A survey company flies its own machines and mends them in its own workshop. Its crews map quarries, building sites and road corridors, often far from the car and in poor weather. They need a quadcopter drone with a lidar scanner under it. It has to travel in one case, be ready to fly without tools, and go back to work soon after a hard landing.

Indoors the crews carry the same scanner by hand, on a battery grip that they already own. On other days a small camera hangs under the drone's nose instead, and is changed by hand. Batteries are changed in the field, must not fit the wrong way, and the loss of one must still leave enough power to land.

The maker has a machine shop, sheet metal work, an electronics line, printers and an assembly hall. Its suppliers cast, forge, mould, extrude, press rubber, wind composite tube, plate and paint.

| Target or limit | Value |
|---|---|
| Made a year | 2,000 |
| Payload, with scanner and its mounting | 2.7 kg |
| Takeoff mass with the scanner | at most 10 kg |
| Flight time with the scanner working | 30 min |
| Room in the case, propellers on | 500 x 500 x 500 mm |
| Scan ahead, below and to both sides | every direction within 2 s |
| Landing | 3 g |
| Weather | IP45, -20 to 50 °C |
| Propeller change in the field | 5 min, hand tools |
| Camera under the nose | up to 300 g, damped, 17 V, 4 A |
| Scanner supply | 14.4 V |
| Grip's guide on the scanner | T, head 27 x 2.5 mm on a neck 20 x 3 mm |
| Cost to make | at most 6,500 euros |

The designer's answer:

**What flight and landing ask**

I budget 8.72 kg: aircraft 6.47, scanner 1.7, mounts 0.55.

- Hover: 8.72 x 9.81 / 4 = 21 N per rotor. I size each for 45 N, so that total thrust is 2.1 times the weight.
- Landing at 3 g: 8.72 x 9.81 x 3 / 2 = 128 N, taken as 130 N per skid.
- Payload at 3 g: 2.7 x 9.81 x 3 = 80 N on its plate.

**A wide machine in a 500 mm case**

Flight time wants large propellers. At 533 mm, the front and rear shafts on one side stand 594 mm apart, which leaves 61 mm between the tips. Without blades the machine is then about 790 x 665 x 420 mm, so the arms must move.

| Choice | Weighed | Outcome |
|---|---|---|
| Arms | pull off | each carries power, data and an antenna feeder: four sets of contacts opened in the rain |
| | all fold flat | front and rear arm want the same strip beside the body |
| | **rear hinges lean 22°** | rear arms swing forward and down, under the front ones |
| Lock | hinge pin and latch | thrust bends the joint across the pin's 18 mm bush, and its play reaches the rotor |
| | **threaded sleeve** | wedges two half rounds into one |
| Lidar | two fixed drums | the second adds 0.8 kg, and only 0.45 kg of payload is left |
| | **one drum, turned** | one motor and a slip ring |
| Propellers | above the arms | they take the antennas' place |
| | **below** | the arm ends keep a clear view of the sky |

**Joints that fold and still carry thrust**

The arms are 24 x 22 mm carbon tubes. At the front root fitting, 45 N x 268 mm = 12.1 N m; with W = 399 mm³ that is 30 MPa.

The sleeve draws up a 3° taper on an M30 x 2 thread. After six turns it is free and slides back, 21 mm in all. A ball ratchets over 14 flutes in its bore to keep it from walking loose, which is to be tested under vibration. The sleeve's stress and creep at 45 N x 312 mm = 14 N m and 50 °C have to be worked out. It is PBT-GF30, because nylon would swell in the wet and change the fit. Squeezed rubber washers are meant to hold a loose arm where it is put; the leaning rear hinges have yet to prove it.

**Rotors under the arms**

Each motor drives its propeller directly. If all 1,030 W of hover power reached the shafts, each would need 1,030 / 4 / 335 rad/s = 0.77 N m; the motor gives 0.8 lasting. Scaled to 45 N this is 1.6 N m, its peak. There is no margin beyond that, and at the 9.3 kg that the pieces may add up to, hover takes up to 0.82 N m, and up to 0.88 if a parachute brings it to 10 kg, so the motor's heating has to be tested at that mass; if it runs too hot, a stronger motor is needed.

Thrust presses the bell's hub on the lower of two 8 x 16 x 5 bearings. A cap and screw carry the rotor's weight at rest.

At full thrust, about 4,640 rpm, a blade of some 30 g pulls 0.03 x 0.112 x 486² = 0.8 kN. Its pivot is therefore held at both ends, between two plates. Moulded PA6-GF30 serves the cost better than laminated carbon.

**A frame that closes from below**

The frame is a cast tray with a 1.6 mm deck. An open tray twists easily, so a cast belly cover, screwed metal to metal on sixteen posts, makes it a box. Milling the tray would start from more than 3 kg of aluminium each; at 2,000 a year a die is the cheaper way.

The legs are 22 x 20 mm tubes, splayed 25°. At the socket, 130 N x 105 mm = 13.7 N m, over 331 mm³ = 41 MPa.

**Two batteries that fit one way**

Two 44.8 V, 263 Wh packs work in parallel, each behind its own diode, so that a dead pack can't drain the other. Hover draws 23 A, and one pack's 60 A plug carries that. Packs slide on T rails of an extruded spine, which is also heat sink and air duct. A screw head blocks a reversed pack, and a quarter-turn bar holds both.

**One lidar that looks round**

The drum turns about an axis 45° forward and down, at 180°/s. Half a turn sweeps all open directions except back toward its drive, in 1 s. The drum's middle lies 4 mm off the axis: 0.8 x 9.81 x 0.71 x 0.004 = 0.02 N m, against 0.1 from the motor.

Four wire rope isolators of 10 N/mm carry the scanner: √(40,000 / 1.7) / 2π = 24 Hz, well below the rotors' 53 Hz. Under 80 N they give 2 mm.

After a day indoors, plain screws between scanner and isolators would ask for a key. Eight M3 thumb screws with 10 mm heads hold it instead, two on each isolator, so that one lost screw drops nothing. Fingers give about 0.2 N m, of which the locking patch takes some 0.1; the rest clamps with 0.1 / (0.2 x 0.003) = 167 N per screw, 1.3 kN in all against 80 N.

The nose port hangs on four silicone balls. When the scanner flies, a can with its 17 to 14.4 V converter takes the camera's place there.

**Pieces and how they are made**

| Pieces | Material | Process, and what it asks |
|---|---|---|
| Frame, belly cover, bulkhead, arm fittings, motor mounts, leg sockets | aluminium A380 | die-cast with draft; fits machined |
| Spine, battery rail plates, scanner body, adapter | aluminium 6063-T6 | extruded; one section throughout |
| Nose, top, tail, battery cases | PC-ABS, the cases in V0 grade | moulded, walls of 1.6 to 2 mm |
| Pod caps, blades, skid tees | PA6-GF30 | moulded |
| Motor bases, port, converter can, head housing | aluminium 6061-T6 | turned; bearing seats in one chucking |
| Motor shafts, hinge pins | stainless 303 | turned |
| Damper frame, mount plates, yoke | aluminium 5052-H32 | laser-cut, some bent |
| Skid caps; damper balls | EPDM; silicone | pressed in moulds |

One arm stub serves all four corners, so one die does. Stators, magnet rings, bearings, lidar, cameras, carbon tubes, isolators and cells are bought.

**Wires, assembly and repair**

Each arm's harness runs through the hollow joint, beside the hinge pin, with loose turns in the tube that pay out on folding. Flexible loops cross to the damped port and the scanner.

The frame takes arm stubs, leg sockets, spine and bulkhead first, then the nose, tail and top covers; motors and arms are built aside. Arms and legs go on while the belly is still open, so that the arms can be plugged in. The belly cover, nose port, scanner and batteries follow.

A propeller is balanced and changed as one, with three M3 screws. An arm comes off with its hinge pin, but its plugs lie behind the belly cover, so scanner mount and nose damper must come off first. With the cover's own that is 18 screws, besides the scanner's eight thumb screws, and whether it is soon enough after a hard landing stays open: the change has to be timed, and if it takes the buyer too long, the plugs need a hatch. A leg comes off with one screw.

**Check against the brief**

| Target | Verdict |
|---|---|
| 2,000 a year | not shown: dies and moulds suit the number, but hours of machining and assembly have to be worked out |
| Payload 2.7 kg | to be tested; scanner and mounts take 2.25 kg |
| 10 kg takeoff | to be tested with parachute and sealed scanner; without them 8.72 kg is budgeted, and the pieces add up to an estimated 9.3 kg with cables |
| 30 min | missed: 526 Wh / 1,030 W = 31 min to empty packs, about 25 min with a fifth in reserve; at 10 kg hover takes 1,030 x (10 / 8.72)^1.5 = 1,265 W, which leaves about 20 min; heavier packs would ask torque that the motors can't spare, so will the buyer take 20 min? |
| 500 mm case | met without the parachute: about 430 x 420 x 420 mm folded |
| Ready without tools | met: sleeves and blades move by hand, and so do the eight thumb screws that hold the scanner after indoor use; their hold is to be tested at 80 N and in the rotors' shaking, with worn patches too |
| Scan within 2 s | 1 s in open directions; missed in narrow strips behind legs and skids; can the buyer fill them from the next flight line, or must the legs swing out in flight, stopping below the propellers? |
| 3 g landing | to be tested; 41 MPa in the struts at the budgeted mass, 47 at 10 kg, if the skids land flat, more if one end lands first, which has to be worked out |
| IP45 | to be tested on the aircraft, whose fan stands in an open duct and must be replaced by a sealed one; missed on the scanner, whose body is vented; it must be sealed, its shaft too, with a drag that the head's 0.1 N m motor still overcomes at -20 °C, and shed its heat through the aluminium walls, to be worked out for 50 °C |
| -20 to 50 °C | to be tested |
| Propeller in 5 min | to be tested; three screws, one key |
| Batteries | one way in: met; landing on one pack: to be tested, as its plug carries hover but not full climb |
| 300 g camera | to be tested on the balls; changed by hand: met, by a quarter-turn bayonet with a fingertip latch; 17 V, 4 A met: converter, plug and contacts are rated for it |
| 14.4 V and grip guide | met: the can's converter gives 14.4 V, and the guide has a 27 x 2.5 mm head on a 20 x 3 mm neck |
| 6,500 euros | not costed, which must be done before release; served by shared dies, extrusions and moulded blades |

Weak spots remain. The blade necks see alternating bending in forward flight and need a fatigue test. Leaning on the end of an unlocked front arm with 50 N puts 50 x 313 / 141 = 111 MPa in the neck of its hinge ear, and more at the corners; it has to be load-tested, and thickened if it yields. A failed motor brings the machine down. It needs a parachute that opens by itself and stops the other rotors; its size and mass have to be worked out.

The model that follows has none of this yet. I hold back its release until the buyer has answered on flight time and scan, and parachute, sealed scanner, sealed fan and any swinging legs are drawn and proven, all within the 0.7 kg left below 10 kg.

design.py (build123d, millimetres) builds the pieces and their assembly, and ends with product, the parts list, where each made piece names the folder of its shop programs. Its other words: bodies: what moves as one, the first standing still; joins: how the copies of a body hold; joints: a tree, each at 0 in the pose drawn; stops: copies that meet at the end of a range; followers: pushed along until they touch; cables: drawn only; order: each copy with the way it comes from, and how far; show: about six seconds of the product at work; yearly: how many are made in a year; spec: the ratings, loads, sizes and flows of such a product; drives: what moves each axis; tools: tool points with their payload; balances: it walks, flies, swims or balances. Part 1 of 5:

FILE: design.py
"""Folding survey quadcopter, 895 mm, with a turning lidar scanner under its belly."""

import functools
import math

from build123d import *


ADD, CUT, KEEP = Mode.ADD, Mode.SUBTRACT, Mode.INTERSECT
UP, DOWN, FORE, AFT, RIGHT, LEFT = (0, 0, 1), (0, 0, -1), (0, -1, 0), (0, 1, 0), (1, 0, 0), (-1, 0, 0)
SIDES = (1, -1)
DRAFT = 0.026  # 1.5 degrees, as a slope
PITCH = {2: 0.4, 2.5: 0.45, 3: 0.5, 4: 0.7}  # metric coarse threads
CLEAR = {2: 2.4, 2.5: 2.9, 3: 3.4, 4: 4.5}  # clearance holes
SUNK = 2.24  # head of an ISO 10642 screw, in diameters


# ---------------------------------------------------------------- sketches and features

def sin(degrees):
    return math.sin(math.radians(degrees))


def cos(degrees):
    return math.cos(math.radians(degrees))


def tan(degrees):
    return math.tan(math.radians(degrees))


def outline(corners, inset=0.0):
    """A sketch through corners (x, y) or (x, y, radius), anticlockwise, moved inward by inset."""
    marks = []
    for before, corner, after in zip([corners[-1], *corners], corners, [*corners[1:], corners[0]]):
        here = Vector(corner[:2])
        a, b = (here - Vector(before[:2])).normalized(), (Vector(after[:2]) - here).normalized()
        here += Vector(-a.Y - b.Y, a.X + b.X) * (inset / (1 + a.dot(b)))
        turn = math.atan2(a.cross(b).Z, a.dot(b))
        if len(corner) > 2 and corner[2]:
            radius = max(corner[2] - inset * math.copysign(1, turn), 0.3)
            run = radius * math.tan(abs(turn) / 2)
            marks.append((here - a * run, here + (b - a).normalized() * radius * (1 / math.cos(turn / 2) - 1), here + b * run))
        else:
            marks.append((here,))
    edges = []
    for mark, following in zip(marks, [*marks[1:], marks[0]]):
        edges += [Edge.make_three_point_arc(*mark)] if len(mark) == 3 else []
        edges.append(Edge.make_line(mark[-1], following[0]))
    return Face(Wire(edges))


def oblong(x0, x1, y0, y1, radius=0):
    return [(x0, y0, radius), (x1, y0, radius), (x1, y1, radius), (x0, y1, radius)]


def both_sides(half):
    """The whole outline from its right half, which runs anticlockwise."""
    return [*half, *((-c[0], *c[1:]) for c in half[::-1] if c[0])]


def facing(at, along):
    return Plane(origin=at, z_dir=along)


def pad(plane, corners, z0, z1, mode=ADD):
    """An outline extruded from z0 to z1 above a plane."""
    return extrude(plane.offset(z0) * outline(corners), z1 - z0, dir=plane.z_dir, mode=mode)


def lofted(plane, sections, mode=ADD):
    """A ruled loft through sections (height, corners, inset)."""
    return loft([plane.offset(z) * outline(corners, inset) for z, corners, inset in sections], ruled=True, mode=mode)


def drafted(plane, corners, levels, mode=ADD):
    """One outline with draft and chamfers: levels are (height, inset)."""
    return lofted(plane, [(z, corners, inset) for z, inset in levels], mode)


def between(a, b, share):
    """A size, corner or section a share of the way from a to b."""
    return [between(u, v, share) for u, v in zip(a, b)] if isinstance(a, (list, tuple)) else a + (b - a) * share


def hollow(plane, sections, run):
    """Cuts the inside of a shell, lofted from its mouth to its floor. Each bend and the floor's edge are rounded over run."""
    z, corners, inset = sections[-1]
    start, bands = sections[0], []
    for before, bend, after in zip(sections, sections[1:], [*sections[2:], None]):
        first = between(bend, before, run / (bend[0] - before[0]))
        last = between(bend, after, run / (after[0] - bend[0])) if after else (z, corners, inset + run)
        bands += [[start, first], [first, between(between(first, last, 0.5), bend, 0.4), last]]
        start = last
    add([loft([plane.offset(z) * outline(corners, inset) for z, corners, inset in band], ruled=len(band) == 2, mode=Mode.PRIVATE) for band in bands], mode=CUT)


def turned(plane, profile, mode=ADD):
    """A profile of (radius, height) or (radius, height, fillet) revolved about a plane's normal."""
    upright = Plane(plane.origin, x_dir=plane.x_dir, z_dir=-plane.y_dir)
    return revolve(upright * outline(profile), Axis(plane.origin, plane.z_dir), mode=mode)


def post(at, along, d, length, slope=0.0, mode=ADD):
    """A round boss, pin or hole, d across at its start; it widens by slope on each side."""
    return turned(facing(at, along), [(0, 0), (d / 2, 0), (d / 2 + slope * length, length), (0, length)], mode)


def boss(at, along, d, length, slope):
    """A post, d across at its free end, whose root is rounded into the wall that it meets after length."""
    root = d / 2 + slope * length
    return turned(facing(at, along), [(0, 0), (d / 2, 0), (root, length, BLEND), (root + 1.2 * BLEND, length), (root + 1.2 * BLEND, length + 0.5), (0, length + 0.5)])


def ring(bore, d, z0, z1, mode=ADD):
    return turned(Plane.XY, [(bore / 2, z0), (d / 2, z0), (d / 2, z1), (bore / 2, z1)], mode)


def block(x0, x1, y0, y1, z0, z1, mode=ADD):
    return pad(Plane.XY, oblong(x0, x1, y0, y1), z0, z1, mode)


def edges_at(part, axis, *levels):
    """The edges of a part that lie wholly at one of the levels along an axis."""
    return [edge for edge in part.edges() if any(all(abs((edge @ u).dot(axis.direction) - level) < 0.01 for u in (0, 0.5, 1)) for level in levels)]


def around(radius, count, start=0):
    return [(radius * cos(start + 360 * k / count), radius * sin(start + 360 * k / count)) for k in range(count)]


def mirrored(spots):
    return [(side * x, *rest) for x, *rest in spots for side in SIDES]


def drilled(at, along, d, depth, **more):
    return {"at": tuple(Vector(at)), "along": tuple(Vector(along)), "d": d, "depth": depth, **more}


def tapped(at, along, m, depth):
    return drilled(at, along, round(m - PITCH[m], 2), depth + 3 * PITCH[m], tap=m, tap_depth=depth)


def sunk(at, along, m, depth):
    return drilled(at, along, CLEAR[m], depth, countersink=round(SUNK * m + 0.05, 2))


def drill(holes):
    """Cuts holes as a drill, reamer, tap and countersink leave them; threads stand at their major diameter."""
    tools = []
    for hole in holes:
        r, deep = hole.get("ream", hole["d"]) / 2, hole["depth"]
        mouth = hole.get("countersink", hole.get("tap", 2 * r)) / 2
        steps = [(r, mouth - r)] if "countersink" in hole else [(mouth, hole["tap_depth"]), (r, hole["tap_depth"])] if "tap" in hole else []
        above = [(0, -1), (mouth + 1, -1)] if "countersink" in hole else [(0, -0.6), (mouth, -0.6)]
        profile = [*above, *steps, (r, deep), (0, deep + 0.6 * r)]
        tools.append(turned(facing(hole["at"], hole["along"]), profile, Mode.PRIVATE))
    add(tools, mode=CUT)


FRONT = Plane.XZ  # sketches in x and z; heights run forward, along -y
SIDE = Plane.YZ  # sketches in y and z; heights run along x


# ---------------------------------------------------------------- main sizes

ARM_Z = 273  # axis of the arm tubes above the floor
FRONT_ROTOR, REAR_ROTOR = (360, -296), (311, 296)  # 895 mm diagonally
FRONT_SWEEP, REAR_SWEEP = -32, 33  # arms against the x axis
FRONT_REACH, REAR_REACH = 312, 265  # mouth of the lock sleeve to the rotor's axis
REAR_LEAN = 22  # the rear hinges lean, so that these arms fold under the front ones
FRONT_FOLD, REAR_FOLD = 117.6, 116.7  # a rear arm folds until it lies on the leg, a front arm until it lies on the rear sleeve
TUBE_D, STRUT_D, SKID_D, TUBE_WALL = 24, 22, 20, 1
WALL, BLEND = 2, 1  # moulded shells, and the radius of their inside corners
STUMP = 0.6  # room over a gate for what is left of it
FOAM, SEAL_GAP = 1.5, 1  # the strip in a cover's seam, and the gap at which the screw posts hold that seam

BELLY_Z, RIM_Z, DECK_Z, TRAY_Z, SEAM_Z, TOP_Z, NOSE_TOP = 246, 256, 288, 379, 382.5, 406, 403
NOSE_Y, BULKHEAD_Y, SPINE_FRONT, SPINE_END, TAIL_Y = -132, -80, -78, 80, 95.5
PACK_Z = (DECK_Z + TRAY_Z) / 2  # middle of the spine and of both batteries
FRAME_HALF, FRAME_WALL, DECK_T, SEAT_T = 60, 1.9, 1.6, 2.2  # the deck is thicker over the arms' seats and under the spine's screws
MOUNT_Z = 242  # underside of the bosses that carry the payload
BELLY_WALL = 1.6  # the belly cover is cast, and closes the frame to a box

# A battery lies about its own middle height, so that the same pack fits both bays.
# Its end is flush with the tail cover; spine and rail plate are milled to length, so that this holds within 0.2.
PACK_IN, PACK_BEND, PACK_OUT, PACK_FRONT, PACK_END, PACK_HIGH, PACK_DRAFT = 21.2, 58, 73, -76, TAIL_Y, 42.5, 0.8

WINDOW_X, WINDOW_SCREW = -35.5, 4  # the cored window under each arm's seat, and its screw
LEG_Y, LEG_SPLAY, SKID_X, SKID_Z, SKID_LENGTH = 2, 25, 190, 13, 324


class Arm:
    """Where one arm lies. root: at the sleeve's mouth, x outward, y to the hinge; level: the same, upright; pod: on the rotor's axis."""

    def __init__(self, side, rear):
        (x, y), sweep = (REAR_ROTOR, REAR_SWEEP) if rear else (FRONT_ROTOR, FRONT_SWEEP)
        self.side, self.rear, self.reach = side, rear, REAR_REACH if rear else FRONT_REACH
        self.fold = REAR_FOLD if rear else FRONT_FOLD
        self.name = f"{'rear' if rear else 'front'} {'left' if side > 0 else 'right'}"  # as the pilot sees it
        self.clockwise = (side > 0) != rear  # seen from above
        self.out = Vector(side * cos(sweep), sin(sweep), 0)
        inward = Vector(side * sin(sweep), -cos(sweep), 0) * (1 if rear else -1)
        to_hinge = inward * cos(REAR_LEAN) + Vector(DOWN) * sin(REAR_LEAN) if rear else inward
        self.pod = Plane((side * x, y, ARM_Z), x_dir=self.out, z_dir=UP)
        self.level = Plane(self.pod.origin - self.out * self.reach, x_dir=self.out, z_dir=UP)
        self.root = Plane(self.level.origin, x_dir=self.out, z_dir=self.out.cross(to_hinge))
        self.stub_screw = self.level.from_local_coords((WINDOW_X + (-WINDOW_SCREW if rear else WINDOW_SCREW), 0, ARM_Z - DECK_Z))


ARMS = [Arm(side, rear) for rear in (False, True) for side in SIDES]


# ---------------------------------------------------------------- fuselage

SHELF_HALF, SHELF_END = 40, 174  # the frame's tail carries the downward sensors out behind the scanner
FRAME_PLAN = both_sides([(32, NOSE_Y + WALL, 9), (FRAME_HALF, -95, 4), (FRAME_HALF, 107, 8), (SHELF_HALF, 138), (SHELF_HALF, SHELF_END, 10)])
BOSS_HALF, BOSS_END, SPIGOT_END, SPIGOT_D, WAY_D = 16.5, -18, -53, 24, 18.5  # along an arm, from the sleeve's mouth
WINDOW = oblong(-12.3, 12.3, -13.2, 13.2, 2.5)
CHIN_SCREWS = mirrored([(15, 274)])  # x, z
DAMPER_POSTS = mirrored([(20, -88)])
MOUNT_POSTS = mirrored([(46, -44), (46, 62)])
BELLY_POSTS = mirrored([(50, -76), (50, LEG_Y - 12), (50, LEG_Y + 12), (50, 96), (29, 145)])  # two of them stand behind each leg
COVER_POSTS, BELLY_FLOOR = DAMPER_POSTS + MOUNT_POSTS + BELLY_POSTS, BELLY_Z + BELLY_WALL
POWER_Z, POWER_HOLES = 277.6, mirrored([(34.5, -54), (34.5, 54)])  # power board
SPINE_SCREWS = (-66, 4, 52)
SOCKET_SCREWS = [(y, z) for y in (-21, 21) for z in (265, 280)]
DECK_WAY = oblong(-15, 15, -99, -83, 4)  # cables rise here into the nose
CAMERA_D, CAMERA_LENGTH, RANGER, BEACON_D, LIGHT_D = 12, 16, (10, 21), 13, 16
GLUE = 0.1  # play of a bonded seat
RUNNER_X, RUNNER_FLARE, RUNNER_RAMP = PACK_IN + 0.4, 4.5, 16  # the inner runner guides a pack's rail plate


def frame_side(z):
    return FRAME_HALF - DRAFT * abs(z - ARM_Z)


def frame_body(inset=0.0):
    return drafted(Plane.XY, FRAME_PLAN, [(z, FRAME_HALF - frame_side(z) + inset) for z in (RIM_Z, ARM_Z, DECK_Z)], Mode.PRIVATE)


def frame_room(grow=0.0):
    return drafted(Plane.XY, FRAME_PLAN, [(RIM_Z - 1, FRAME_WALL + 0.2 - grow), (DECK_Z - DECK_T + grow, FRAME_WALL + 0.8 - grow)], Mode.PRIVATE)


def boss_window(arm, grow=0.0, mode=CUT):
    """Cores an arm's seat out from below, and leaves two webs for the stub's spigot."""
    high = DECK_Z - ARM_Z
    return drafted(arm.level.shift_origin(arm.level.from_local_coords((WINDOW_X, 0, 0))), WINDOW, [(-high - 1, -grow), (high - SEAT_T + grow, 0.75 - grow)], mode)


def runners(level, outer, width, play, end):
    """Ribs on the deck, or under the tray, along which both packs slide. At the rear they ramp, and the inner ones flare"""
    up = 1 if level < PACK_Z else -1
    with BuildPart() as ribs:
        for x, flare in ((RUNNER_X, RUNNER_FLARE), (outer, 0)):
            edge = [(x, PACK_FRONT), *[(x, end - RUNNER_RAMP)] * bool(flare), (x + flare, end)]
            top = PACK_Z - up * (PACK_HIGH - PACK_DRAFT * (x - PACK_IN) / (PACK_BEND - PACK_IN) + play)
            drafted(Plane.XY, [*((u + width, v) for u, v in edge), *edge[::-1]], [(level - up * 0.5, -0.12), (top, 0)])
        pad(SIDE, [(end - RUNNER_RAMP, level + up * 4), (end + 1, level + up), (end + 1, level + up * 4)][::up], 0, FRAME_HALF, CUT)
        mirror(about=SIDE)
    return ribs.part


def centre_frame_blank():
    under, high = DECK_Z - DECK_T + 0.5, DECK_Z - ARM_Z
    with BuildPart() as frame:
        add(frame_body())
        for arm in ARMS:
            flanks = [(-high, 1.9), (3 - high, 0.3), (0, 0), (high - 4, 0.3), (high - 1.2, 1.6), (high, 4.5)]
            lofted(arm.level, [(z, oblong(-58, BOSS_END - DRAFT / 2 * abs(z), lean - BOSS_HALF, BOSS_HALF - lean), 0) for z, lean in flanks])
        add(frame_room(), mode=CUT)
        for spots, z in ((COVER_POSTS, BELLY_FLOOR), (POWER_HOLES, POWER_Z)):
            for spot in spots:
                post((*spot, z), UP, 6, under - z, DRAFT / 2)
        for y in SPINE_SCREWS:
            post((0, y, DECK_Z - SEAT_T), UP, 12, under - DECK_Z + SEAT_T, 1)
        for x, y in BELLY_POSTS + MOUNT_POSTS:  # webs from the posts to the wall
            wall = math.copysign((FRAME_HALF if abs(x) > SHELF_HALF else SHELF_HALF) - 1.5, x)
            drafted(Plane.XY, oblong(*sorted((x, wall)), y - 1, y + 1), [(RIM_Z + 1, 0.25), (under, -0.2)])
        for y in {y for _, y in MOUNT_POSTS}:  # cross ribs
            drafted(Plane.XY, oblong(-FRAME_HALF + 1.5, FRAME_HALF - 1.5, y - 1, y + 1), [(under - 6, 0.2), (under, 0)])
        for side in SIDES:  # pads behind the leg sockets and the chin
            for y in {y for y, _ in SOCKET_SCREWS}:
                drafted(Plane.XY, oblong(*sorted((side * 52.5, side * 58.8)), LEG_Y + y - 4, LEG_Y + y + 4, 2), [(RIM_Z + 3, 0.5), (under, 0)])
        for x, z in CHIN_SCREWS:
            drafted(Plane.XY, oblong(x - 3.5, x + 3.5, NOSE_Y + 3, NOSE_Y + 10, 2), [(z - 5, 0.4), (under, 0)])
        for arm in ARMS:
            boss_window(arm)
        add(runners(DECK_Z, 50, 1.8, 0.05, 114))
        drafted(Plane.XY, DECK_WAY, [(DECK_Z - 0.5, -1.7), (DECK_Z + 1.8, -1.5)])  # a kerb round the cable way
        drafted(Plane.XY, DECK_WAY, [(under - 1, -0.15), (DECK_Z + 2, 0)], CUT)
    return frame.part


FRAME_HOLES = [
    *(tapped((*spot, BELLY_FLOOR), UP, 3, 7.5) for spot in COVER_POSTS),
    *(tapped((*spot, POWER_Z), UP, 3, 6) for spot in POWER_HOLES),
    *(drilled((0, y, DECK_Z), DOWN, CLEAR[4], 4) for y in SPINE_SCREWS),
    *(tapped((side * frame_side(z), LEG_Y + y, z), (-side, 0, 0), 4, 9) for side in SIDES for y, z in SOCKET_SCREWS),
    *(tapped((x, NOSE_Y + WALL, z), AFT, 3, 9) for x, z in CHIN_SCREWS),
    *(drilled(arm.level.from_local_coords((BOSS_END, 0, 0)), -arm.out, SPIGOT_D, 38) for arm in ARMS),
]


def make_centre_frame():
    """The tray that carries arms, legs, batteries and payload."""
    with BuildPart() as frame:
        add(centre_frame_blank())
        drill(FRAME_HOLES)
    return frame.part


def make_stub_cover():
    """Closes the window under an arm's seat; its screw keeps the stub from turning. Its outer face is z = 0"""
    with BuildPart() as cover:
        drafted(Plane.XY, WINDOW, [(0, 0.15), (WALL, 0.25)])
        post((WINDOW_SCREW, 0, WALL), UP, 7, DECK_Z - ARM_Z - SPIGOT_D / 2 - WALL + 0.05, -0.1)
        post((WINDOW_SCREW, 0, 0), UP, CLEAR[3], 5, mode=CUT)
    return cover.part


LONG_BASE, SHORT_BASE = 100, 50  # between the two cameras of a vision module
MODULE_PLAY = 0.6  # a module is located by its range sensor, and sealant fills this play round each camera
BELLY_EYES, BELLY_BEACON, BELLY_LIGHT, BELLY_VENT, VENT_D = (0, 160), (-12, 143), (9, 143), (0, 84), 3
BELLY_WAY, GIMBAL_SOCKET, DATA_PORT_D = (-37, -58), (0, -66), 8  # the grommet of the accessory lead; the gimbal lead's socket, and the hole of an M8 socket
GROMMET_HOLE, BELLY_RIM = 12, RIM_Z - SEAL_GAP  # the lead's plug passes the grommet's hole


def slot(x, y, along_x, grow=0.0):
    """The outline of a range sensor."""
    w, h = (size / 2 + grow for size in RANGER[::-1 if along_x else 1])
    return oblong(x - w, x + w, y - h, y + h, min(w, h) - 0.5)


def module_windows(plane, base, z0, z1, slope=0.0, mode=CUT):
    """The openings of a vision module's cameras and range sensor, along a plane's x."""
    cameras = [post(plane.from_local_coords((side * base / 2, 0, z0)), plane.z_dir, CAMERA_D + MODULE_PLAY, z1 - z0, slope, mode) for side in SIDES]
    return [*cameras, drafted(plane, slot(0, 0, True, GLUE / 2), [(z0, 0), (z1, -slope * (z1 - z0))], mode)]


def belly_body(inset=0.0, mode=ADD):
    edge = FRAME_HALF - frame_side(RIM_Z) + inset
    return drafted(Plane.XY, FRAME_PLAN, [(BELLY_Z + inset, edge + 5.5 - 0.6 * inset), (BELLY_Z + 6 + 0.4 * inset, edge + 0.15), (BELLY_RIM + inset, edge)], mode)


def belly_cover_blank():
    with BuildPart() as cover:
        belly_body()
        belly_body(BELLY_WALL, CUT)
        for spot in DAMPER_POSTS + MOUNT_POSTS:
            post((*spot, MOUNT_Z), UP, 7, BELLY_Z - MOUNT_Z + 0.5, 2 * DRAFT)
        for spot, d in ((BELLY_LIGHT, LIGHT_D + GLUE), (BELLY_BEACON, BEACON_D + GLUE), (BELLY_WAY, GROMMET_HOLE), (GIMBAL_SOCKET, DATA_PORT_D)):
            post((*spot, BELLY_Z), UP, d, BELLY_WALL, DRAFT, CUT)
        module_windows(Plane((*BELLY_EYES, BELLY_Z)), SHORT_BASE, 0, BELLY_WALL, DRAFT)
    return cover.part


BELLY_HOLES = [*(drilled((*spot, MOUNT_Z), UP, CLEAR[3], BELLY_FLOOR - MOUNT_Z + 0.2) for spot in DAMPER_POSTS + MOUNT_POSTS),
               *(drilled((*spot, BELLY_Z), UP, CLEAR[3], BELLY_WALL + 0.2) for spot in BELLY_POSTS), drilled((*BELLY_VENT, BELLY_Z), UP, VENT_D, BELLY_WALL + 0.2)]


def make_belly_cover():
    """Screwed metal to metal on sixteen posts, it takes the arms' twist and the legs' spread together with the deck"""
    with BuildPart() as cover:
        add(belly_cover_blank())
        drill(BELLY_HOLES)
    return cover.part


PILOT, PILOT_D, PILOT_Y, PILOT_LENGTH = (-9.5, 383), 22, -135, 28
NOSE_RANGER, NOSE_CAMERAS, NOSE_CAMERA_Y = (18.5, 384), mirrored([(49.5, 384)]), -119.5
CHEEK_SCREWS, CHEEK_SEAT, EAR_SCREWS, EAR_SEAT, NOSE_GRIP = mirrored([(40, 324)]), -122, mirrored([(64, 380)]), -94, 7
NOSE_HALF, NOSE_FACE, NOSE_EDGE, APRON_HALF, PANEL_TOP = 64.5, 33.5, 4.5, 41, 360


NOSE_RIM, CAMERA_PLAY = BULKHEAD_Y - SEAL_GAP, 0.4  # an O-ring closes the play round each front camera


def nose_plan(rim):
    return both_sides([(NOSE_FACE, NOSE_Y, 10), (NOSE_HALF - 0.3, -94, 14), (NOSE_HALF, rim)])


def nose_body(inset=0.0, mode=ADD):
    """The nose from its rim forward: short flanks, wide chamfers and a flat face, all blended; its crown falls to the front."""
    rim = BULKHEAD_Y + 2 * inset
    crown = [(NOSE_Y - 1, RIM_Z - 10), (rim + 1, RIM_Z - 10), *((y, NOSE_TOP - inset + DRAFT * (y - BULKHEAD_Y)) for y in (rim + 1, NOSE_Y - 1))]
    with BuildPart() as body:
        extrude(Plane.XY.offset(RIM_Z - 10) * outline(nose_plan(rim), inset), NOSE_TOP, dir=UP)
        pad(SIDE, crown, -2 * NOSE_HALF, 2 * NOSE_HALF, KEEP)
        fillet(body.faces().sort_by(Axis.Z)[-1].edges().sort_by(Axis.Y)[:-1], NOSE_EDGE - inset)
    return add(body.part, mode=mode) if mode != Mode.PRIVATE else body.part


def nose_notches(mode=CUT):
    """What the frame and its front bosses take out of the nose."""
    rows = [(-y, both_sides([(80, RIM_Z - 20), (80, DECK_Z + 0.2 + lift), (APRON_HALF - lift, DECK_Z + 0.2 + lift), (APRON_HALF - lift, RIM_Z + lift)]), 0) for y, lift in ((BULKHEAD_Y + 3, 0.8), (NOSE_Y - 1, 0))]
    return lofted(FRONT, rows, mode)


def camera_seat(x, z, mode=CUT):
    return post((x, -98, z), FORE, CAMERA_D + CAMERA_PLAY, 25, 0.01, mode)


def make_nose_shell():
    with BuildPart() as seams:  # joints of the two antenna panels
        for side in SIDES:
            for x0, x1, z0, z1 in ((40.5, 41.2, DECK_Z, PANEL_TOP), (40.5, 61, PANEL_TOP - 0.7, PANEL_TOP)):
                pad(FRONT, oblong(*sorted((side * x0, side * x1)), z0, z1), 90, -NOSE_Y)
        nose_body(0.3, CUT)
    with BuildPart() as ribs:  # the inner halves of the screw bosses
        for spots, y, d in ((CHEEK_SCREWS, CHEEK_SEAT, 6.4), (EAR_SCREWS, EAR_SEAT, 7.2)):
            for x, z in spots:
                post((x, y + NOSE_GRIP, z), FORE, d, 16, DRAFT)
        nose_body(WALL / 2, KEEP)
    with BuildPart() as nose:
        nose_body()
        add(seams.part, mode=CUT)
        turned(facing((PILOT[0], NOSE_Y, PILOT[1]), FORE), [(0, -1), (15.8, -1), (14.5, 4.5, 1), (0, 4.5)])
        fillet(nose.edges(Select.NEW), BLEND)
        drafted(FRONT, slot(*NOSE_RANGER, False, 3.5), [(-NOSE_Y - 1, 0), (-NOSE_Y + 3.5, 1.2)])
        fillet(nose.edges(Select.NEW), BLEND)
        for x, z in NOSE_CAMERAS:
            post((x, NOSE_CAMERA_Y - 2, z), AFT, 16.5, 26, 0.08)
            fillet(nose.edges(Select.NEW), 0.8 * BLEND)
        for x, z in CHEEK_SCREWS:
            post((x, CHEEK_SEAT - 2.5, z), AFT, 8, 11, 0.3)
        for x, z in EAR_SCREWS:
            post((x, EAR_SEAT - 1.5, z), AFT, 8, BULKHEAD_Y - EAR_SEAT + 1.5, 0.035)
            fillet([edge for edge in nose.edges(Select.NEW) if edge.center().Y < NOSE_RIM], BLEND)
        nose_body(WALL, CUT)
        add(ribs.part)
        fillet([edge for edge in nose.edges(Select.NEW) if edge.center().Z < PANEL_TOP], BLEND)
        for x, z in EAR_SCREWS:
            post((x, EAR_SEAT + NOSE_GRIP, z), AFT, 5.6, BULKHEAD_Y - EAR_SEAT - NOSE_GRIP, DRAFT, CUT)
        nose_notches()
        for spots, y in ((CHEEK_SCREWS, CHEEK_SEAT), (EAR_SCREWS, EAR_SEAT)):
            for x, z in spots:
                post((x, y, z), FORE, 5, 6, DRAFT, CUT)
                post((x, y, z), AFT, CLEAR[2.5], NOSE_GRIP, mode=CUT)
        for x, z in CHIN_SCREWS:
            post((x, NOSE_Y, z), AFT, CLEAR[3], WALL, mode=CUT)
        turned(facing((PILOT[0], NOSE_Y, PILOT[1]), FORE), [(0, -WALL), ((PILOT_D + CAMERA_PLAY) / 2, -WALL), ((PILOT_D + CAMERA_PLAY) / 2 + 0.1, 3), (12.6, 4.5), (0, 4.5)], CUT)
        drafted(FRONT, slot(*NOSE_RANGER, False, GLUE / 2), [(-NOSE_Y - WALL, 0), (-NOSE_Y + 3.5, -0.1)], CUT)
        for x, z in NOSE_CAMERAS:
            camera_seat(x, z)
        block(-2 * NOSE_HALF, 2 * NOSE_HALF, NOSE_RIM, 0, 0, 2 * NOSE_TOP, CUT)
    return nose.part


PORT_Z = 40.5  # screw ports of the spine, above and below its middle
PLUG_X, PLUG_SIZE, PLUG_SCREW, PLUG_FLANGE, PLUG_KEY = 28.5, (10, 24), 15.5, (13, 37), 2.5  # battery connectors
CONTROL_Y, CONTROL_Z, CONTROL_HOLES = -92, PACK_Z, mirrored([(27, -22), (27, 22)])  # flight control board
TOP_WAY, TOP_WAY_D = (28, 390), 14.4  # cables pass here to the computer
CAMERA_POSTS = [*((x, NOSE_CAMERA_Y + CAMERA_LENGTH, z) for x, z in NOSE_CAMERAS), (PILOT[0], PILOT_Y + PILOT_LENGTH, PILOT[1])]
BULKHEAD_POSTS = [*((x, CHEEK_SEAT + NOSE_GRIP, z) for x, z in CHEEK_SCREWS), *((x, EAR_SEAT + NOSE_GRIP, z) for x, z in EAR_SCREWS), *((x, CONTROL_Y, CONTROL_Z + z) for x, z in CONTROL_HOLES)]
PLUG_SCREWS = mirrored([(PLUG_X, PACK_Z + side * PLUG_SCREW) for side in SIDES])
CAMERA_KEY, CAMERA_KEY_D = 3.6, 2
BULKHEAD_HOLES = [*(tapped(spot, AFT, 2.5, 6) for spot in BULKHEAD_POSTS), *(drilled(spot, AFT, CLEAR[2.5], 3) for spot in [*CAMERA_POSTS, *((x, BULKHEAD_Y, z) for x, z in PLUG_SCREWS)]),
                  *(drilled((0, BULKHEAD_Y, PACK_Z + side * PORT_Z), AFT, CLEAR[3], 3) for side in SIDES)]


BULKHEAD_OUTLINE = both_sides([(NOSE_HALF, DECK_Z), (NOSE_HALF, NOSE_TOP, NOSE_EDGE)])


def plug_outline(grow=0.0):
    """The body of a battery plug, and its window. The cut corner at the plus end lets it into each bay one way up only"""
    w, h = (size / 2 + grow for size in PLUG_SIZE)
    return [(-w, -h, 1), (w - PLUG_KEY, -h), (w, PLUG_KEY - h), (w, h, 1), (-w, h, 1)]


def plug_face(side):
    """Where a pack's front face meets its plug. The right pack lies upside down, and so does its plug."""
    return Plane((side * PLUG_X, PACK_FRONT, PACK_Z), x_dir=(side, 0, 0), z_dir=AFT)


def bulkhead_blank():
    with BuildPart() as bulkhead:
        pad(FRONT, BULKHEAD_OUTLINE, -SPINE_FRONT, -BULKHEAD_Y)
        for x, z in EAR_SCREWS:
            post((x, BULKHEAD_Y, z), AFT, 9, WALL)
        for spot in BULKHEAD_POSTS:
            post(spot, AFT, 5.2, BULKHEAD_Y - spot[1], DRAFT)
        for x, y, z in CAMERA_POSTS:
            post((x, y, z), AFT, 9.6, BULKHEAD_Y - y, DRAFT)
            post((x, y + WALL, z), AFT, 6, SPINE_FRONT - y, DRAFT, CUT)
            post((x + CAMERA_KEY, y, z), FORE, CAMERA_KEY_D - 0.05, 1, -0.1)
        for side in SIDES:
            drafted(plug_face(side), plug_outline(GLUE), [(BULKHEAD_Y - PACK_FRONT, 0), (SPINE_FRONT - PACK_FRONT, -2 * DRAFT * WALL)], CUT)
        post((TOP_WAY[0], BULKHEAD_Y, TOP_WAY[1]), AFT, TOP_WAY_D, WALL, 2 * DRAFT, CUT)
    return bulkhead.part


def make_bulkhead():
    """Closes the battery bays, and is the stiff bracket of the front cameras"""
    with BuildPart() as bulkhead:
        add(bulkhead_blank())
        drill(BULKHEAD_HOLES)
    return bulkhead.part


SPINE_HALF, SPINE_HIGH, SPINE_WALL = 14.5, (TRAY_Z - DECK_Z) / 2, 1.3
RAIL_NECK, RAIL_HEAD, RAIL_BACK, RAIL_FACE, RAIL_PLAY = 3, 8, 17.5, 19.5, 0.3  # T rail of a battery
FAN_Z, FAN_PITCH, FAN_DEPTH, TRAY_SCREWS = 18.5, 20, 10, (-64, 16, 68)
FAN_WAY, FAN_WAY_D = (9, 62), 3.8  # the fan's lead rises here to the computer
FAN_SCREWS = mirrored([(FAN_PITCH / 2, FAN_Z + FAN_PITCH / 2)])
SPINE_OUTLINE = both_sides([(SPINE_HALF, -SPINE_HIGH), (SPINE_HALF, -RAIL_NECK), (RAIL_BACK, -RAIL_NECK), (RAIL_BACK, -RAIL_HEAD), (RAIL_FACE, -RAIL_HEAD), (RAIL_FACE, RAIL_HEAD),
                            (RAIL_BACK, RAIL_HEAD), (RAIL_BACK, RAIL_NECK), (SPINE_HALF, RAIL_NECK), (SPINE_HALF, SPINE_HIGH)])
DUCT_HALF, DUCT_TOP = SPINE_HALF - SPINE_WALL, SPINE_HIGH - 2
RAIL_CORE = [(DUCT_HALF, SPINE_WALL - RAIL_NECK), (RAIL_BACK, SPINE_WALL - RAIL_NECK, 1), (RAIL_BACK, RAIL_NECK - SPINE_WALL, 1), (DUCT_HALF, RAIL_NECK - SPINE_WALL)]  # a rail's neck is hollow
SPINE_ROOMS = [both_sides([(3.8, -34.5), (3.8, SPINE_WALL - SPINE_HIGH), (DUCT_HALF, SPINE_WALL - SPINE_HIGH), *RAIL_CORE, (DUCT_HALF, 4.5)]),  # a light box below, the finned air duct above
               both_sides([(DUCT_HALF, 5.8), (DUCT_HALF, 26), (7.5, 26), (7.5, 31), (DUCT_HALF, 31), (DUCT_HALF, DUCT_TOP), (4.6, DUCT_TOP), (4.6, 11), (3.4, 11), (3.4, 36), (0.6, 36), (0.6, 11)])]
SPINE_WINDOWS = [oblong(y0 + 10, y1 - 10, 2.5 - SPINE_HIGH, -10, 6.5) for y0, y1 in zip(SPINE_SCREWS, SPINE_SCREWS[1:])]  # they lighten the box between its screws, whose holes are blind
SPINE_HOLES = [*(tapped((0, y, -SPINE_HIGH), UP, 4, 7) for y in SPINE_SCREWS), *(tapped((0, y, SPINE_HIGH), DOWN, 3, 7) for y in TRAY_SCREWS),
               *(tapped((0, y, side * PORT_Z), way, 3, 6.8) for side in SIDES for y, way in ((SPINE_FRONT, AFT), (SPINE_END, FORE))),
               *(tapped((x, SPINE_END, z), FORE, 2.5, 7) for x, z in FAN_SCREWS),
               *(drilled((side * SPINE_HALF, y, 17), (-side, 0, 0), 10, 2.5) for side in SIDES for y in (-66, -52)),  # air inlets
               drilled((*FAN_WAY, SPINE_HIGH), DOWN, FAN_WAY_D, 3)]


def make_spine():
    """Battery rails, heat sink and air duct in one extrusion, about its middle"""
    with BuildPart() as spine:
        pad(FRONT, SPINE_OUTLINE, -SPINE_END, -SPINE_FRONT)
        for room in SPINE_ROOMS:
            pad(FRONT, room, -SPINE_END, -SPINE_FRONT, CUT)
        for window in SPINE_WINDOWS:
            pad(SIDE, window, -SPINE_HALF, SPINE_HALF, CUT)
        drill(SPINE_HOLES)
    return spine.part


BACK = Plane((0, 0, 0), x_dir=LEFT, z_dir=AFT)  # sketches in x and z; heights run rearward
TAIL_WALL, TAIL_TAPER, RAIL_NOSE = 1.6, 3, 7  # the tail cover's flanks lead a pack in, and its noses lead it onto the rail
INSERT_D, INSERT_LENGTH = 5, 6  # the insert is drawn at the size of its hole; its knurl is 0.6 larger
DETENT_R, PLUNGER_D, PLUNGER_LENGTH, BALL_R, BALL_OUT, BALL_TRAVEL = 7.5, 5, 6, 2, 1, 1.1  # the ball plunger of the retainer and of each lock sleeve


def tail_sections(inset=0.0, lobe=0.0):
    """With a lobe, they pass round both screw bosses."""
    rows, high, sections = [(SPINE_END - inset, 0, 0), (SPINE_END + FAN_DEPTH - 1, 0, 0.25), (TAIL_Y - inset, TAIL_TAPER, 0.4)], SPINE_HIGH - 0.2, []
    for y, narrow, lean in rows:
        top = [(SPINE_HALF + 1 - narrow, high, 2 + inset), *[(lobe, high, 2 + inset), (lobe, PORT_Z - lobe, lobe - 0.1)] * bool(lobe)]
        sections.append((y, both_sides([*((x, -z, r) for x, z, r in top[::-1]), *top]), lean + inset))
    return sections


def tail_body(inset=0.0):
    return lofted(BACK, tail_sections(inset))


def rail_section(side, thin, low):
    half = [(SPINE_HALF, RAIL_NECK - low), (RAIL_BACK + thin, RAIL_NECK - low), (RAIL_BACK + thin, RAIL_HEAD - low), (RAIL_FACE - thin, RAIL_HEAD - low)]
    return [(side * x, z) for x, z in [*((x, -z) for x, z in half), *half[::-1]]][::side]


def make_tail_cover():
    """Covers the fan and carries the battery retainer"""
    with BuildPart() as tail:
        tail_body()
        hollow(BACK, tail_sections(TAIL_WALL, 4.2 - TAIL_WALL), BLEND)
        for side in SIDES:
            lofted(BACK, [(SPINE_END, rail_section(side, 0, 0), 0), (SPINE_END + RAIL_NOSE, rail_section(side, 0.5, 2), 0)])
        boss((0, TAIL_Y - INSERT_LENGTH - 1 - TAIL_WALL, 0), AFT, 8.6, INSERT_LENGTH + 1, DRAFT)
        boss((0, TAIL_Y - PLUNGER_LENGTH - TAIL_WALL, -DETENT_R), AFT, PLUNGER_D + 2 * TAIL_WALL, PLUNGER_LENGTH, DRAFT)
        post((0, TAIL_Y - INSERT_LENGTH - 1, 0), AFT, INSERT_D, INSERT_LENGTH + 1, mode=CUT)
        post((0, TAIL_Y - PLUNGER_LENGTH, -DETENT_R), AFT, PLUNGER_D + GLUE / 2, PLUNGER_LENGTH, 0.01, CUT)
        for side in SIDES:
            post((0, SPINE_END + WALL, side * PORT_Z), AFT, 6, TAIL_Y - SPINE_END, 0.01, CUT)
            post((0, SPINE_END, side * PORT_Z), AFT, CLEAR[3], WALL, mode=CUT)
        for z in range(12, 33, 4):  # air outlet
            pad(BACK, oblong(-10, 10, z - 1, z + 1, 0.9), TAIL_Y - WALL, TAIL_Y, CUT)
    return tail.part


RETAINER_HALF, RETAINER_T, RETAINER_RAMP, PIVOT_D, PIVOT_LENGTH = 40, 4.7, 1.3, 5, 5
RETAINER_GAP = PIVOT_LENGTH - RETAINER_T  # it lies against its screw's head, so far from cover and packs; the ball then stands 0.7 in it
RETAINER_PLAN = both_sides([(14, -11.5, 12), (RETAINER_HALF, -6, 4), (RETAINER_HALF, 6, 4), (14, 11.5, 12)])
BUFFER_X, BUFFER_D, BUFFER_HIGH, BUFFER_SUNK = 26, 7, 3, 2  # a rubber buffer presses each pack home, squeezed by a fifth


def make_battery_retainer():
    """Turns across both packs, and clicks at each quarter turn; its face is z = 0"""
    dimple = BALL_OUT - RETAINER_GAP + BALL_R * (math.sqrt(2) - 1)
    with BuildPart() as retainer:
        drafted(Plane.XY, RETAINER_PLAN, [(0, 1.6), (RETAINER_RAMP, 0), (RETAINER_T, 0.1)])
        for spot in around(DETENT_R, 4):
            turned(Plane((*spot, 0)), [(0, 0), (dimple, 0), (0.4, dimple - 0.4), (0, dimple - 0.4)], CUT)
        for side in SIDES:
            drafted(Plane.XY, oblong(*sorted((side * 9, side * (RETAINER_HALF - 3))), -1.5, 1.5, 1), [(RETAINER_T, 0), (RETAINER_T + 8, 0.3)])
            post((side * BUFFER_X, 0, BUFFER_SUNK), DOWN, BUFFER_D + 0.6, BUFFER_SUNK, DRAFT, CUT)
        post((0, 0, 0), UP, PIVOT_D + 0.2, RETAINER_T, mode=CUT)
    return retainer.part


TOP_HALF, TOP_END = 66, 100
TOP_PLAN = both_sides([(TOP_HALF, SPINE_FRONT, 3), (TOP_HALF, 62, 8), (44, TOP_END, 8)])
CROWN_PLAN = both_sides([(TOP_HALF - 11, SPINE_FRONT + 2, 3), (TOP_HALF - 11, 58, 8), (38, TOP_END - 9, 8)])
TOP_SCREWS, TOP_BOSS_Z = mirrored([(42, -42), (38, 58)]), 390
EYE_Z, SIDE_EYES = 391, -14
TOP_EYES, TOP_BEACON, TOP_LIGHT = (0, 66), (0, 18), (28, 22)
COMPUTER = (-26, 26, -52, 6)  # footprint of the vision and radio computer
EAVE_Z, TRAY_RIM = 400, SEAM_Z - SEAL_GAP
POWER_BUTTON, BUTTON_D = (18, 80), 12


def make_top_tray():
    with BuildPart() as tray:
        drafted(Plane.XY, TOP_PLAN, [(TRAY_Z, 1.5), (TRAY_RIM - 0.8, 0.03), (TRAY_RIM, 0)])
        drafted(Plane.XY, TOP_PLAN, [(TRAY_Z + 1.6, 2.6), (TRAY_RIM, WALL)], CUT)
        for spot in TOP_SCREWS:
            post((*spot, TOP_BOSS_Z), DOWN, 6, TOP_BOSS_Z - TRAY_Z - 1, 0.02)
            post((*spot, TRAY_Z + 1.4), UP, 2.3, 10, 0.006, CUT)
        for spot, d in [*(((0, y), CLEAR[3]) for y in TRAY_SCREWS), (FAN_WAY, FAN_WAY_D)]:
            post((*spot, TRAY_Z), UP, d, WALL, mode=CUT)
        pad(Plane.XY, oblong(-SPINE_HALF + 1.5, SPINE_HALF - 1.5, *COMPUTER[2:], 2), TRAY_Z, SEAM_Z, CUT)  # the computer's heat passes here into the spine
        post((0, SPINE_END + 1, TRAY_Z), UP, 7, STUMP, -1, CUT)  # over the tail cover's gate
        add(runners(TRAY_Z, 39, 1.1, RAIL_PLAY, 96))
    return tray.part


def top_sections(inset=0.0):
    return [(SEAM_Z - inset, TOP_PLAN, inset), (EAVE_Z - 0.6 * inset, TOP_PLAN, 0.45 + inset), (TOP_Z - inset, CROWN_PLAN, 0.3 * inset)]


def top_body(inset=0.0):
    return lofted(Plane.XY, top_sections(inset))


def eye_plane(side):
    """The face of the vision module in one flank (1, -1) or in the tail (0)."""
    return Plane((side * (TOP_HALF - 0.5), SIDE_EYES, EYE_Z), x_dir=(0, side, 0), z_dir=(side, 0, 0)) if side else Plane((0, TOP_END - 0.5, EYE_Z), x_dir=LEFT, z_dir=AFT)


def top_windows(side, out=1):
    """Seats of the cameras and the range sensor in one flank (1, -1) or in the tail (0)."""
    return module_windows(eye_plane(side), LONG_BASE if side else SHORT_BASE, -2.5, out + 0.5)


def notch_outline(grow, foot):
    (x, z), half = TOP_WAY, TOP_WAY_D / 2 + 1 + grow
    return [(x - half - 1.2, foot), (x + half + 1.2, foot), (x + half, z + half, 4), (x - half, z + half, 4)]


def top_notch(mode=CUT):
    return pad(FRONT, notch_outline(0, SEAM_Z - 1), -SPINE_FRONT - 3, -SPINE_FRONT + 2, mode)


def make_loom_grommet():
    """Lines the bulkhead's cable hole, and fills the top cover's notch"""
    mouth = (TOP_WAY[0], BULKHEAD_Y - 0.8, TOP_WAY[1])
    with BuildPart() as grommet:
        drafted(BACK, [(-x, *rest) for x, *rest in notch_outline(0.3, SEAM_Z)[::-1]], [(SPINE_FRONT, 0), (SPINE_FRONT + 2.8, 0.05)])
        post(mouth, AFT, TOP_WAY_D + 0.3, WALL + 0.8)
        post(mouth, AFT, TOP_WAY_D - 2.4, 6, mode=CUT)
    return grommet.part


def make_top_cover():
    with BuildPart() as cover:
        top_body()
        hollow(Plane.XY, top_sections(WALL), 1.2 * BLEND)
        for spot in TOP_SCREWS:
            boss((*spot, TOP_BOSS_Z), UP, 9, TOP_Z - WALL - TOP_BOSS_Z, 0.02)
            post((*spot, TOP_BOSS_Z + WALL), UP, 6, TOP_Z - TOP_BOSS_Z, 0.02, CUT)
            post((*spot, TOP_BOSS_Z), UP, 3.2, WALL, mode=CUT)
        for spot, d in ((TOP_BEACON, BEACON_D), (TOP_LIGHT, LIGHT_D), (POWER_BUTTON, BUTTON_D - GLUE)):
            post((*spot, TOP_Z - WALL), UP, d + GLUE, WALL, mode=CUT)
        module_windows(Plane((*TOP_EYES, TOP_Z)), SHORT_BASE, -WALL, 0)
        for side in (1, -1, 0):
            top_windows(side)
        top_notch()
    return cover.part


PACK_WALL, PACK_SHOULDER, PLATE_T, PLATE_HIGH = 1.8, -34, 1.5, SPINE_HIGH - 0.8  # the rail plate's edges stand proud, and run behind the inner runners
PACK_ROWS = [(PACK_IN, PACK_FRONT, PACK_END, PACK_HIGH), (PACK_BEND, PACK_FRONT + PACK_DRAFT, PACK_END - PACK_DRAFT, PACK_HIGH - PACK_DRAFT), (PACK_OUT, PACK_SHOULDER, 72, PACK_HIGH - 9)]  # x, front, end, half height
PACK_EDGE, PACK_BOSS_R = 4.2, 2.7  # from a screw to the case's outside, and its boss
PACK_SCREWS = [*((y, side * (PACK_HIGH - PACK_EDGE)) for y in (PACK_FRONT + PACK_EDGE, PACK_END - PACK_EDGE) for side in SIDES), (PACK_END - PACK_EDGE, 0)]  # the last one's head closes the T slot, so that a pack goes in one way only
PACK_VENT = (-68, 24)  # y, z
HOOK = [(RAIL_FACE + RAIL_PLAY, RAIL_HEAD + RAIL_PLAY), (RAIL_BACK - RAIL_PLAY, RAIL_HEAD + RAIL_PLAY), (RAIL_BACK - RAIL_PLAY, RAIL_NECK + RAIL_PLAY), (15.8, RAIL_NECK + RAIL_PLAY),
        (15.8, RAIL_HEAD + 2), (PACK_IN - PLATE_T, RAIL_HEAD + 2), (PACK_IN - PLATE_T, PLATE_HIGH), (PACK_IN, PLATE_HIGH)]
RAIL_PLATE = [*((x, -z) for x, z in HOOK), *HOOK[::-1]]


def pack_sections(inset=0.0, start=0.0):
    steps = (start, -0.3 * inset, -inset)
    return [(x + step, oblong(y0, y1, -high, high, 4), inset) for (x, y0, y1, high), step in zip(PACK_ROWS, steps)]


def pack_body(inset=0.0, mode=ADD, start=0.0):
    return lofted(SIDE, pack_sections(inset, start), mode)

def socket_notch(mode=CUT):
    w, h = (size / 2 + GLUE for size in PLUG_SIZE)
    return pad(FRONT, [(PACK_IN - 1, -h - 0.8), (PLUG_X + w, -h), (PLUG_X + w, h), (PACK_IN - 1, h + 0.8)], -PACK_FRONT - 3, -PACK_FRONT + 2, mode)


def pack_boss(y, z):
    """A screw boss that is rounded into both walls of its corner, or into the end wall."""
    sections, (ahead, above) = [], (-1 if y > 0 else 1, -1 if z > 0 else 1)
    for x in (PACK_IN, PACK_BEND + 6):
        r, wall = PACK_BOSS_R + 0.01 * (x - PACK_IN), PACK_WALL - PACK_EDGE - 0.05 + PACK_DRAFT * (x - PACK_IN) / (PACK_BEND - PACK_IN)
        flank = [(r + 1.5, wall - 1), (r + 1.5, wall), (r, wall, BLEND), (r, r, r - 0.1)]
        corners = [(wall - 1, wall - 1), *flank, *((v, u, *radius) for u, v, *radius in flank[-2::-1])] if z else both_sides(flank)
        sections.append((x, [(y + ahead * v, z + above * u, *radius) for u, v, *radius in corners][::-ahead * above], 0))
    return lofted(SIDE, sections)


def make_battery_case():
    (x0, y0, *_), (x1, y1, *_) = PACK_ROWS[1:]
    rib = [(x0 + (x1 - x0) * share + proud, y0 + (y1 - y0) * share) for share, proud in ((0.1, -0.5), (0.12, 0.7), (0.88, 0.7), (0.9, -0.5))]
    with BuildPart() as bosses:
        for y, z in PACK_SCREWS:
            pack_boss(y, z)
        pack_body(PACK_WALL / 2, KEEP)
    with BuildPart() as case:
        pack_body()
        hollow(SIDE, pack_sections(PACK_WALL), 1.5 * BLEND)
        add(bosses.part)
        for y, z in PACK_SCREWS:
            post((PACK_IN, y, z), RIGHT, 2.4, 11, -0.01, CUT)
        for row in range(11):  # grip pads, and ribs on the front slope
            z = -31.3 + 5.8 * row
            pad(Plane.XY, rib, z + 1.2, z + 3.4)
            for y in range(-31, 2, 16):
                pad(SIDE, oblong(y, y + 14.5, z, z + 4.6), PACK_OUT, PACK_OUT + 0.8)
        socket_notch()
    return case.part


PLATE_HOLES = [*(drilled((PACK_IN, *spot), LEFT, 3.2, PLATE_T + 0.2) for spot in PACK_SCREWS), drilled((PACK_IN, *PACK_VENT), LEFT, VENT_D, PLATE_T + 0.2)]


def make_battery_rail_plate():
    """Lid and rail of a battery; its front end butts on the bulkhead"""
    with BuildPart() as plate:
        pad(FRONT, RAIL_PLATE, -PACK_END, -SPINE_FRONT)
        drill(PLATE_HOLES)
    return plate.part


# ---------------------------------------------------------------- arm hinges (x outward from the sleeve's mouth, z along the pin)

PIN_AT, PIN_D, EAR_R, EAR_HALF, FORK_HALF, SLOT_HALF, SLOT_BACK = (-9, 20), 6, 6, 8, 13.5, 9.1, 6.7
BUSH_D, BUSH_LENGTH, BRAKE_D, BRAKE_T = 8, 18, 12, 1.5  # a hard rubber washer sits on each end of the bush, and the fork squeezes it by a fifth: 0.75 N m
FORK_RAMP, FORK_FLARE = 2.5, 0.7  # the lead-in of the fork's mouth
SCARF, SCARF_BORE, LOCK_D, LOCK_PITCH, ROOT_END, TUBE_START = 20, 20, 30, 2, 44, 22  # the two half rounds and the lock thread
SLEEVE_D, SLEEVE_LENGTH, SLEEVE_BAND, SLEEVE_TRAVEL, SLEEVE_RIBS = 39, 41, 6, SCARF + 1, 14
TAKE_UP = 3  # a sleeve that is moulded wide, swollen or worn goes so much further up the taper
THREAD_END, BARREL_D = SLEEVE_TRAVEL + TAKE_UP + 6 * LOCK_PITCH, 27.5  # the sleeve is free after six turns, and slides over the plain barrel
CLICK_X, FLUTE_DEPTH, FLUTE_LENGTH = 4.5, 0.6, 10  # in the last two turns a ball in the stub ratchets over flutes in the sleeve, which then can't walk back
TUBE_KEY, TUBE_KEY_LENGTH = 3, 4  # a key in the root enters a notch in the tube
ALONG = Plane.YZ  # revolves about the arm


def cone(x):
    """Radius of the 3 degree taper on which the sleeve draws tight."""
    return LOCK_D / 2 + (SLEEVE_TRAVEL - x) * tan(3)


def scarf_side(side, x0, x1, mode=CUT):
    """All that lies on one side of the flat between the two half rounds, from x0 to x1, with draft from the middle plane."""
    edge = DRAFT * SCARF_BORE / 2
    return lofted(Plane.XY, [(z, oblong(x0 - lean, x1 + lean, *sorted((side * (edge - lean), side * 30))), 0) for z, lean in ((-20, 20 * DRAFT), (0, 0), (20, 20 * DRAFT))], mode)


def end_draft(x):
    """Gives draft to an end face that looks along -x."""
    pad(FRONT, [(x - 2, -20), (x + 10 * DRAFT, -20), (x, 0), (x + 10 * DRAFT, 20), (x - 2, 20)], -30, 30, CUT)


def stub_bores(mode=CUT):
    """Cable way from the spigot's end, and the hollow of the tongue."""
    return [turned(ALONG, [(0, SPIGOT_END), (WAY_D / 2, SPIGOT_END), (WAY_D / 2 - 1, BOSS_END + 3), (0, BOSS_END + 3)], mode),
            turned(ALONG, [(0, BOSS_END + 3), (SCARF_BORE / 2 - 0.9, BOSS_END + 3), (SCARF_BORE / 2, SCARF), (0, SCARF)], mode)]


def fork_slot(mode=CUT):
    back, mouth, rows = SLOT_BACK - PIN_AT[0], -PIN_AT[0] - EAR_R, []
    for y, lean in ((6, -0.16), (30, 0.28)):
        cheek = [(back + lean - 0.2, SLOT_HALF + lean), (mouth + FORK_RAMP, SLOT_HALF + lean), (mouth, SLOT_HALF + lean + FORK_FLARE), (0, SLOT_HALF + lean + FORK_FLARE)]
        rows.append((y, [*((x, -z) for x, z in cheek[::-1]), *cheek], 0))
    return lofted(BACK, rows, mode)


def arm_stub_blank():
    x, y = PIN_AT
    with BuildPart() as stub:
        turned(ALONG, [(0, -4.5), (cone(-3) - 1.5, -4.5), (cone(-3), -3), (cone(SCARF - 1.2), SCARF - 1.2), (LOCK_D / 2 - 1, SCARF - 0.3), (0, SCARF - 0.3)])
        scarf_side(1, -0.3, SCARF)
        pad(ALONG, both_sides([(10, -12.5), (13.8, -8.5), (14, 0), (13.8, 8.5), (10, 12.5)]), BOSS_END, -3)
        end_draft(BOSS_END)
        drafted(Plane.XY, [(BOSS_END + 0.1, 3), (x + EAR_R, 3), (x + EAR_R, y + EAR_R, EAR_R - 0.5), (BOSS_END + 0.1, y + EAR_R, 1)], [(-FORK_HALF, 0.3), (0, 0), (FORK_HALF, 0.3)])
        turned(ALONG, [(0, SPIGOT_END), (SPIGOT_D / 2 - 0.8, SPIGOT_END), (SPIGOT_D / 2 - 0.05, SPIGOT_END + 1), (SPIGOT_D / 2 - 0.05, BOSS_END + 0.5), (0, BOSS_END + 0.5)])
        stub_bores()
        fork_slot()
    return stub.part


def stub_thread(arm):
    """One stub serves all four corners, so it has a tapped hole for each."""
    x, y, z = arm.root.to_local_coords(arm.stub_screw)
    way = Vector(0, y, z).normalized()
    return tapped(Vector(x, 0, 0) + way * (SPIGOT_D / 2), -way, 3, 4.5)


STUB_HOLES = [drilled((*PIN_AT, FORK_HALF), DOWN, PIN_D - 0.2, 2 * FORK_HALF + 2, ream=PIN_D), *map(stub_thread, ARMS), drilled((CLICK_X, -cone(CLICK_X), 0), AFT, PLUNGER_D + GLUE, 8)]


def make_arm_stub():
    with BuildPart() as stub:
        add(arm_stub_blank())
        drill(STUB_HOLES)
    return stub.part


NECK_IN, NECK_OUT, NECK_EDGE = 8.8, 15.2, 13.4  # the neck between the ear and the half round; it is bevelled to pass under the sleeve


def root_bore(mode=CUT):
    r = TUBE_D / 2
    with BuildPart() as bore:
        turned(ALONG, [(0, 0), (NECK_IN - 0.2, 0), (SCARF_BORE / 2, TUBE_START), (r + 0.05, TUBE_START), (r + 0.27, ROOT_END - 0.4), (r + 0.55, ROOT_END), (0, ROOT_END)])
        drafted(ALONG, oblong(r - TUBE_WALL, r + 1, -TUBE_KEY / 2, TUBE_KEY / 2), [(TUBE_START, 0), (TUBE_START + TUBE_KEY_LENGTH, 0.1)], CUT)
    return add(bore.part, mode=mode) if mode != Mode.PRIVATE else bore.part


def arm_root_blank():
    (x, y), r = PIN_AT, EAR_R - 0.8
    with BuildPart() as ear:
        corners = [(x - EAR_R, y - EAR_R + 1, r - 0.2), (-TAKE_UP - 2, NECK_IN, 3), (2, NECK_IN), (2, NECK_OUT), (-TAKE_UP, NECK_OUT, 1.5), (-TAKE_UP, y + EAR_R, r), (x - EAR_R, y + EAR_R, r)]
        drafted(Plane.XY, corners, [(-EAR_HALF, 0.16), (0, 0), (EAR_HALF, 0.16)])
        for side in SIDES:
            pad(ALONG, [(NECK_OUT + 1.8, 0), (NECK_OUT + 1.8, side * 12), (NECK_EDGE - 1.8, side * 12)][::side], -TAKE_UP, 3, CUT)
    with BuildPart() as root:
        turned(ALONG, [(0, 0), (cone(0), 0), (LOCK_D / 2, SLEEVE_TRAVEL), (LOCK_D / 2, THREAD_END), (BARREL_D / 2, THREAD_END + 1.2), (BARREL_D / 2, ROOT_END - 0.8), (BARREL_D / 2 - 0.4, ROOT_END), (0, ROOT_END)])
        scarf_side(-1, 0, SCARF)
        end_draft(0)
        add(ear.part)
        for side in SIDES:  # cored, to be drilled and reamed
            post((x, y, 0), (0, 0, side), BUSH_D - 2, EAR_HALF, 2 * DRAFT, CUT)
        root_bore()
    return root.part


ROOT_HOLES = [drilled((*PIN_AT, EAR_HALF), DOWN, BUSH_D - 0.2, 2 * EAR_HALF + 2, ream=BUSH_D)]


def make_arm_root():
    with BuildPart() as root:
        add(arm_root_blank())
        drill(ROOT_HOLES)
    return root.part


PIN_PROFILE = [(0, -1.5), (4.1, -1.5), (4.5, -1.1), (4.5, 0), (PIN_D / 2 - 0.01, 0), (PIN_D / 2 - 0.01, 2 * FORK_HALF - 0.4), (PIN_D / 2 - 0.31, 2 * FORK_HALF - 0.1), (0, 2 * FORK_HALF - 0.1)]
PIN_HOLES = [tapped((0, 0, 2 * FORK_HALF - 0.1), DOWN, 4, 9)]


def make_hinge_pin():
    with BuildPart() as pin:
        turned(Plane.XY, PIN_PROFILE)
        drill(PIN_HOLES)
    return pin.part


def make_lock_sleeve(bore=((LOCK_D / 2 + 0.3, SLEEVE_LENGTH), (LOCK_D / 2, SLEEVE_LENGTH - 0.3))):
    """Along z from its mouth. Its cone wedges both half rounds together, and its thread runs on the root fitting. PBT doesn't swell in the wet."""
    r, band = SLEEVE_D / 2, SLEEVE_LENGTH - SLEEVE_BAND
    with BuildPart() as sleeve:
        turned(Plane.XY, [(cone(0) + 0.3, 0), (r - 1.3, 0), (r - 0.95, band - 1), (r, band), (r - 0.05, SLEEVE_LENGTH - 2.5), (r - 2, SLEEVE_LENGTH), *bore, (LOCK_D / 2, SLEEVE_TRAVEL), (cone(0.5), 0.5)])
        for k in range(SLEEVE_RIBS):
            rib = Plane.XY.rotated((0, 0, 360 * k / SLEEVE_RIBS))
            lofted(rib, [(z, [(r - 2.1, -half - 0.4), (top, -half), (top, half), (r - 2.1, half + 0.4)], 0) for z, top, half in ((0, r - 0.9, 1.6), (2, r - 0.55, 1.8), (band, r - 0.15, 2.2))])
            post(rib.from_local_coords((cone(-1) + FLUTE_DEPTH - BALL_R - 0.1, 0, -1)), rib.z_dir - rib.x_dir * tan(3), 2 * BALL_R + 0.2, FLUTE_LENGTH + 1, mode=CUT)
    return sleeve.part


# ---------------------------------------------------------------- arm ends (on the rotor's axis at the tube's height, x outward)

POD_HALF, POD_FLOOR, FLOOR_T, TOWER_Z, NECK_Z = 14.5, -24, 2.5, 25, 32
CLAMP_START, TUBE_END, STUD_X, STUD_D = -36, -14, -28, 4  # a stud in the mount enters a hole in the tube, and sets the rotor upright
FRONT_LUGS, REAR_LUGS, LUG_Y, LUG_R, LUG_SEAT = (-23, -6), (-31.8, -23, -6), 17, 3.7, 6
SEAM = [(-60, 0), (10, 0), (23, -20), (60, -20)]  # x, z
MOTOR_SCREWS = [(x, y) for x in (-7.9, 7.9) for y in (-8.5, 8.5)]
PHASE_WAY, PHASE_WAY_D, ESC_SCREWS, ESC_Z = (26.6, -3.5), 6, [(-9, 0), (26, 4.3)], -17.5
ESC_SKIN = 1.3  # the speed controller's screw holes end so far above the motor's seat, and their drill points leave the floor shut
BRIDGE_AT, BRIDGE_PITCH, BRIDGE_HALF = (15, -1.2), 5, 4.1  # the middle phase of the speed controller, the step to the others, and from a phase lead to its two switches
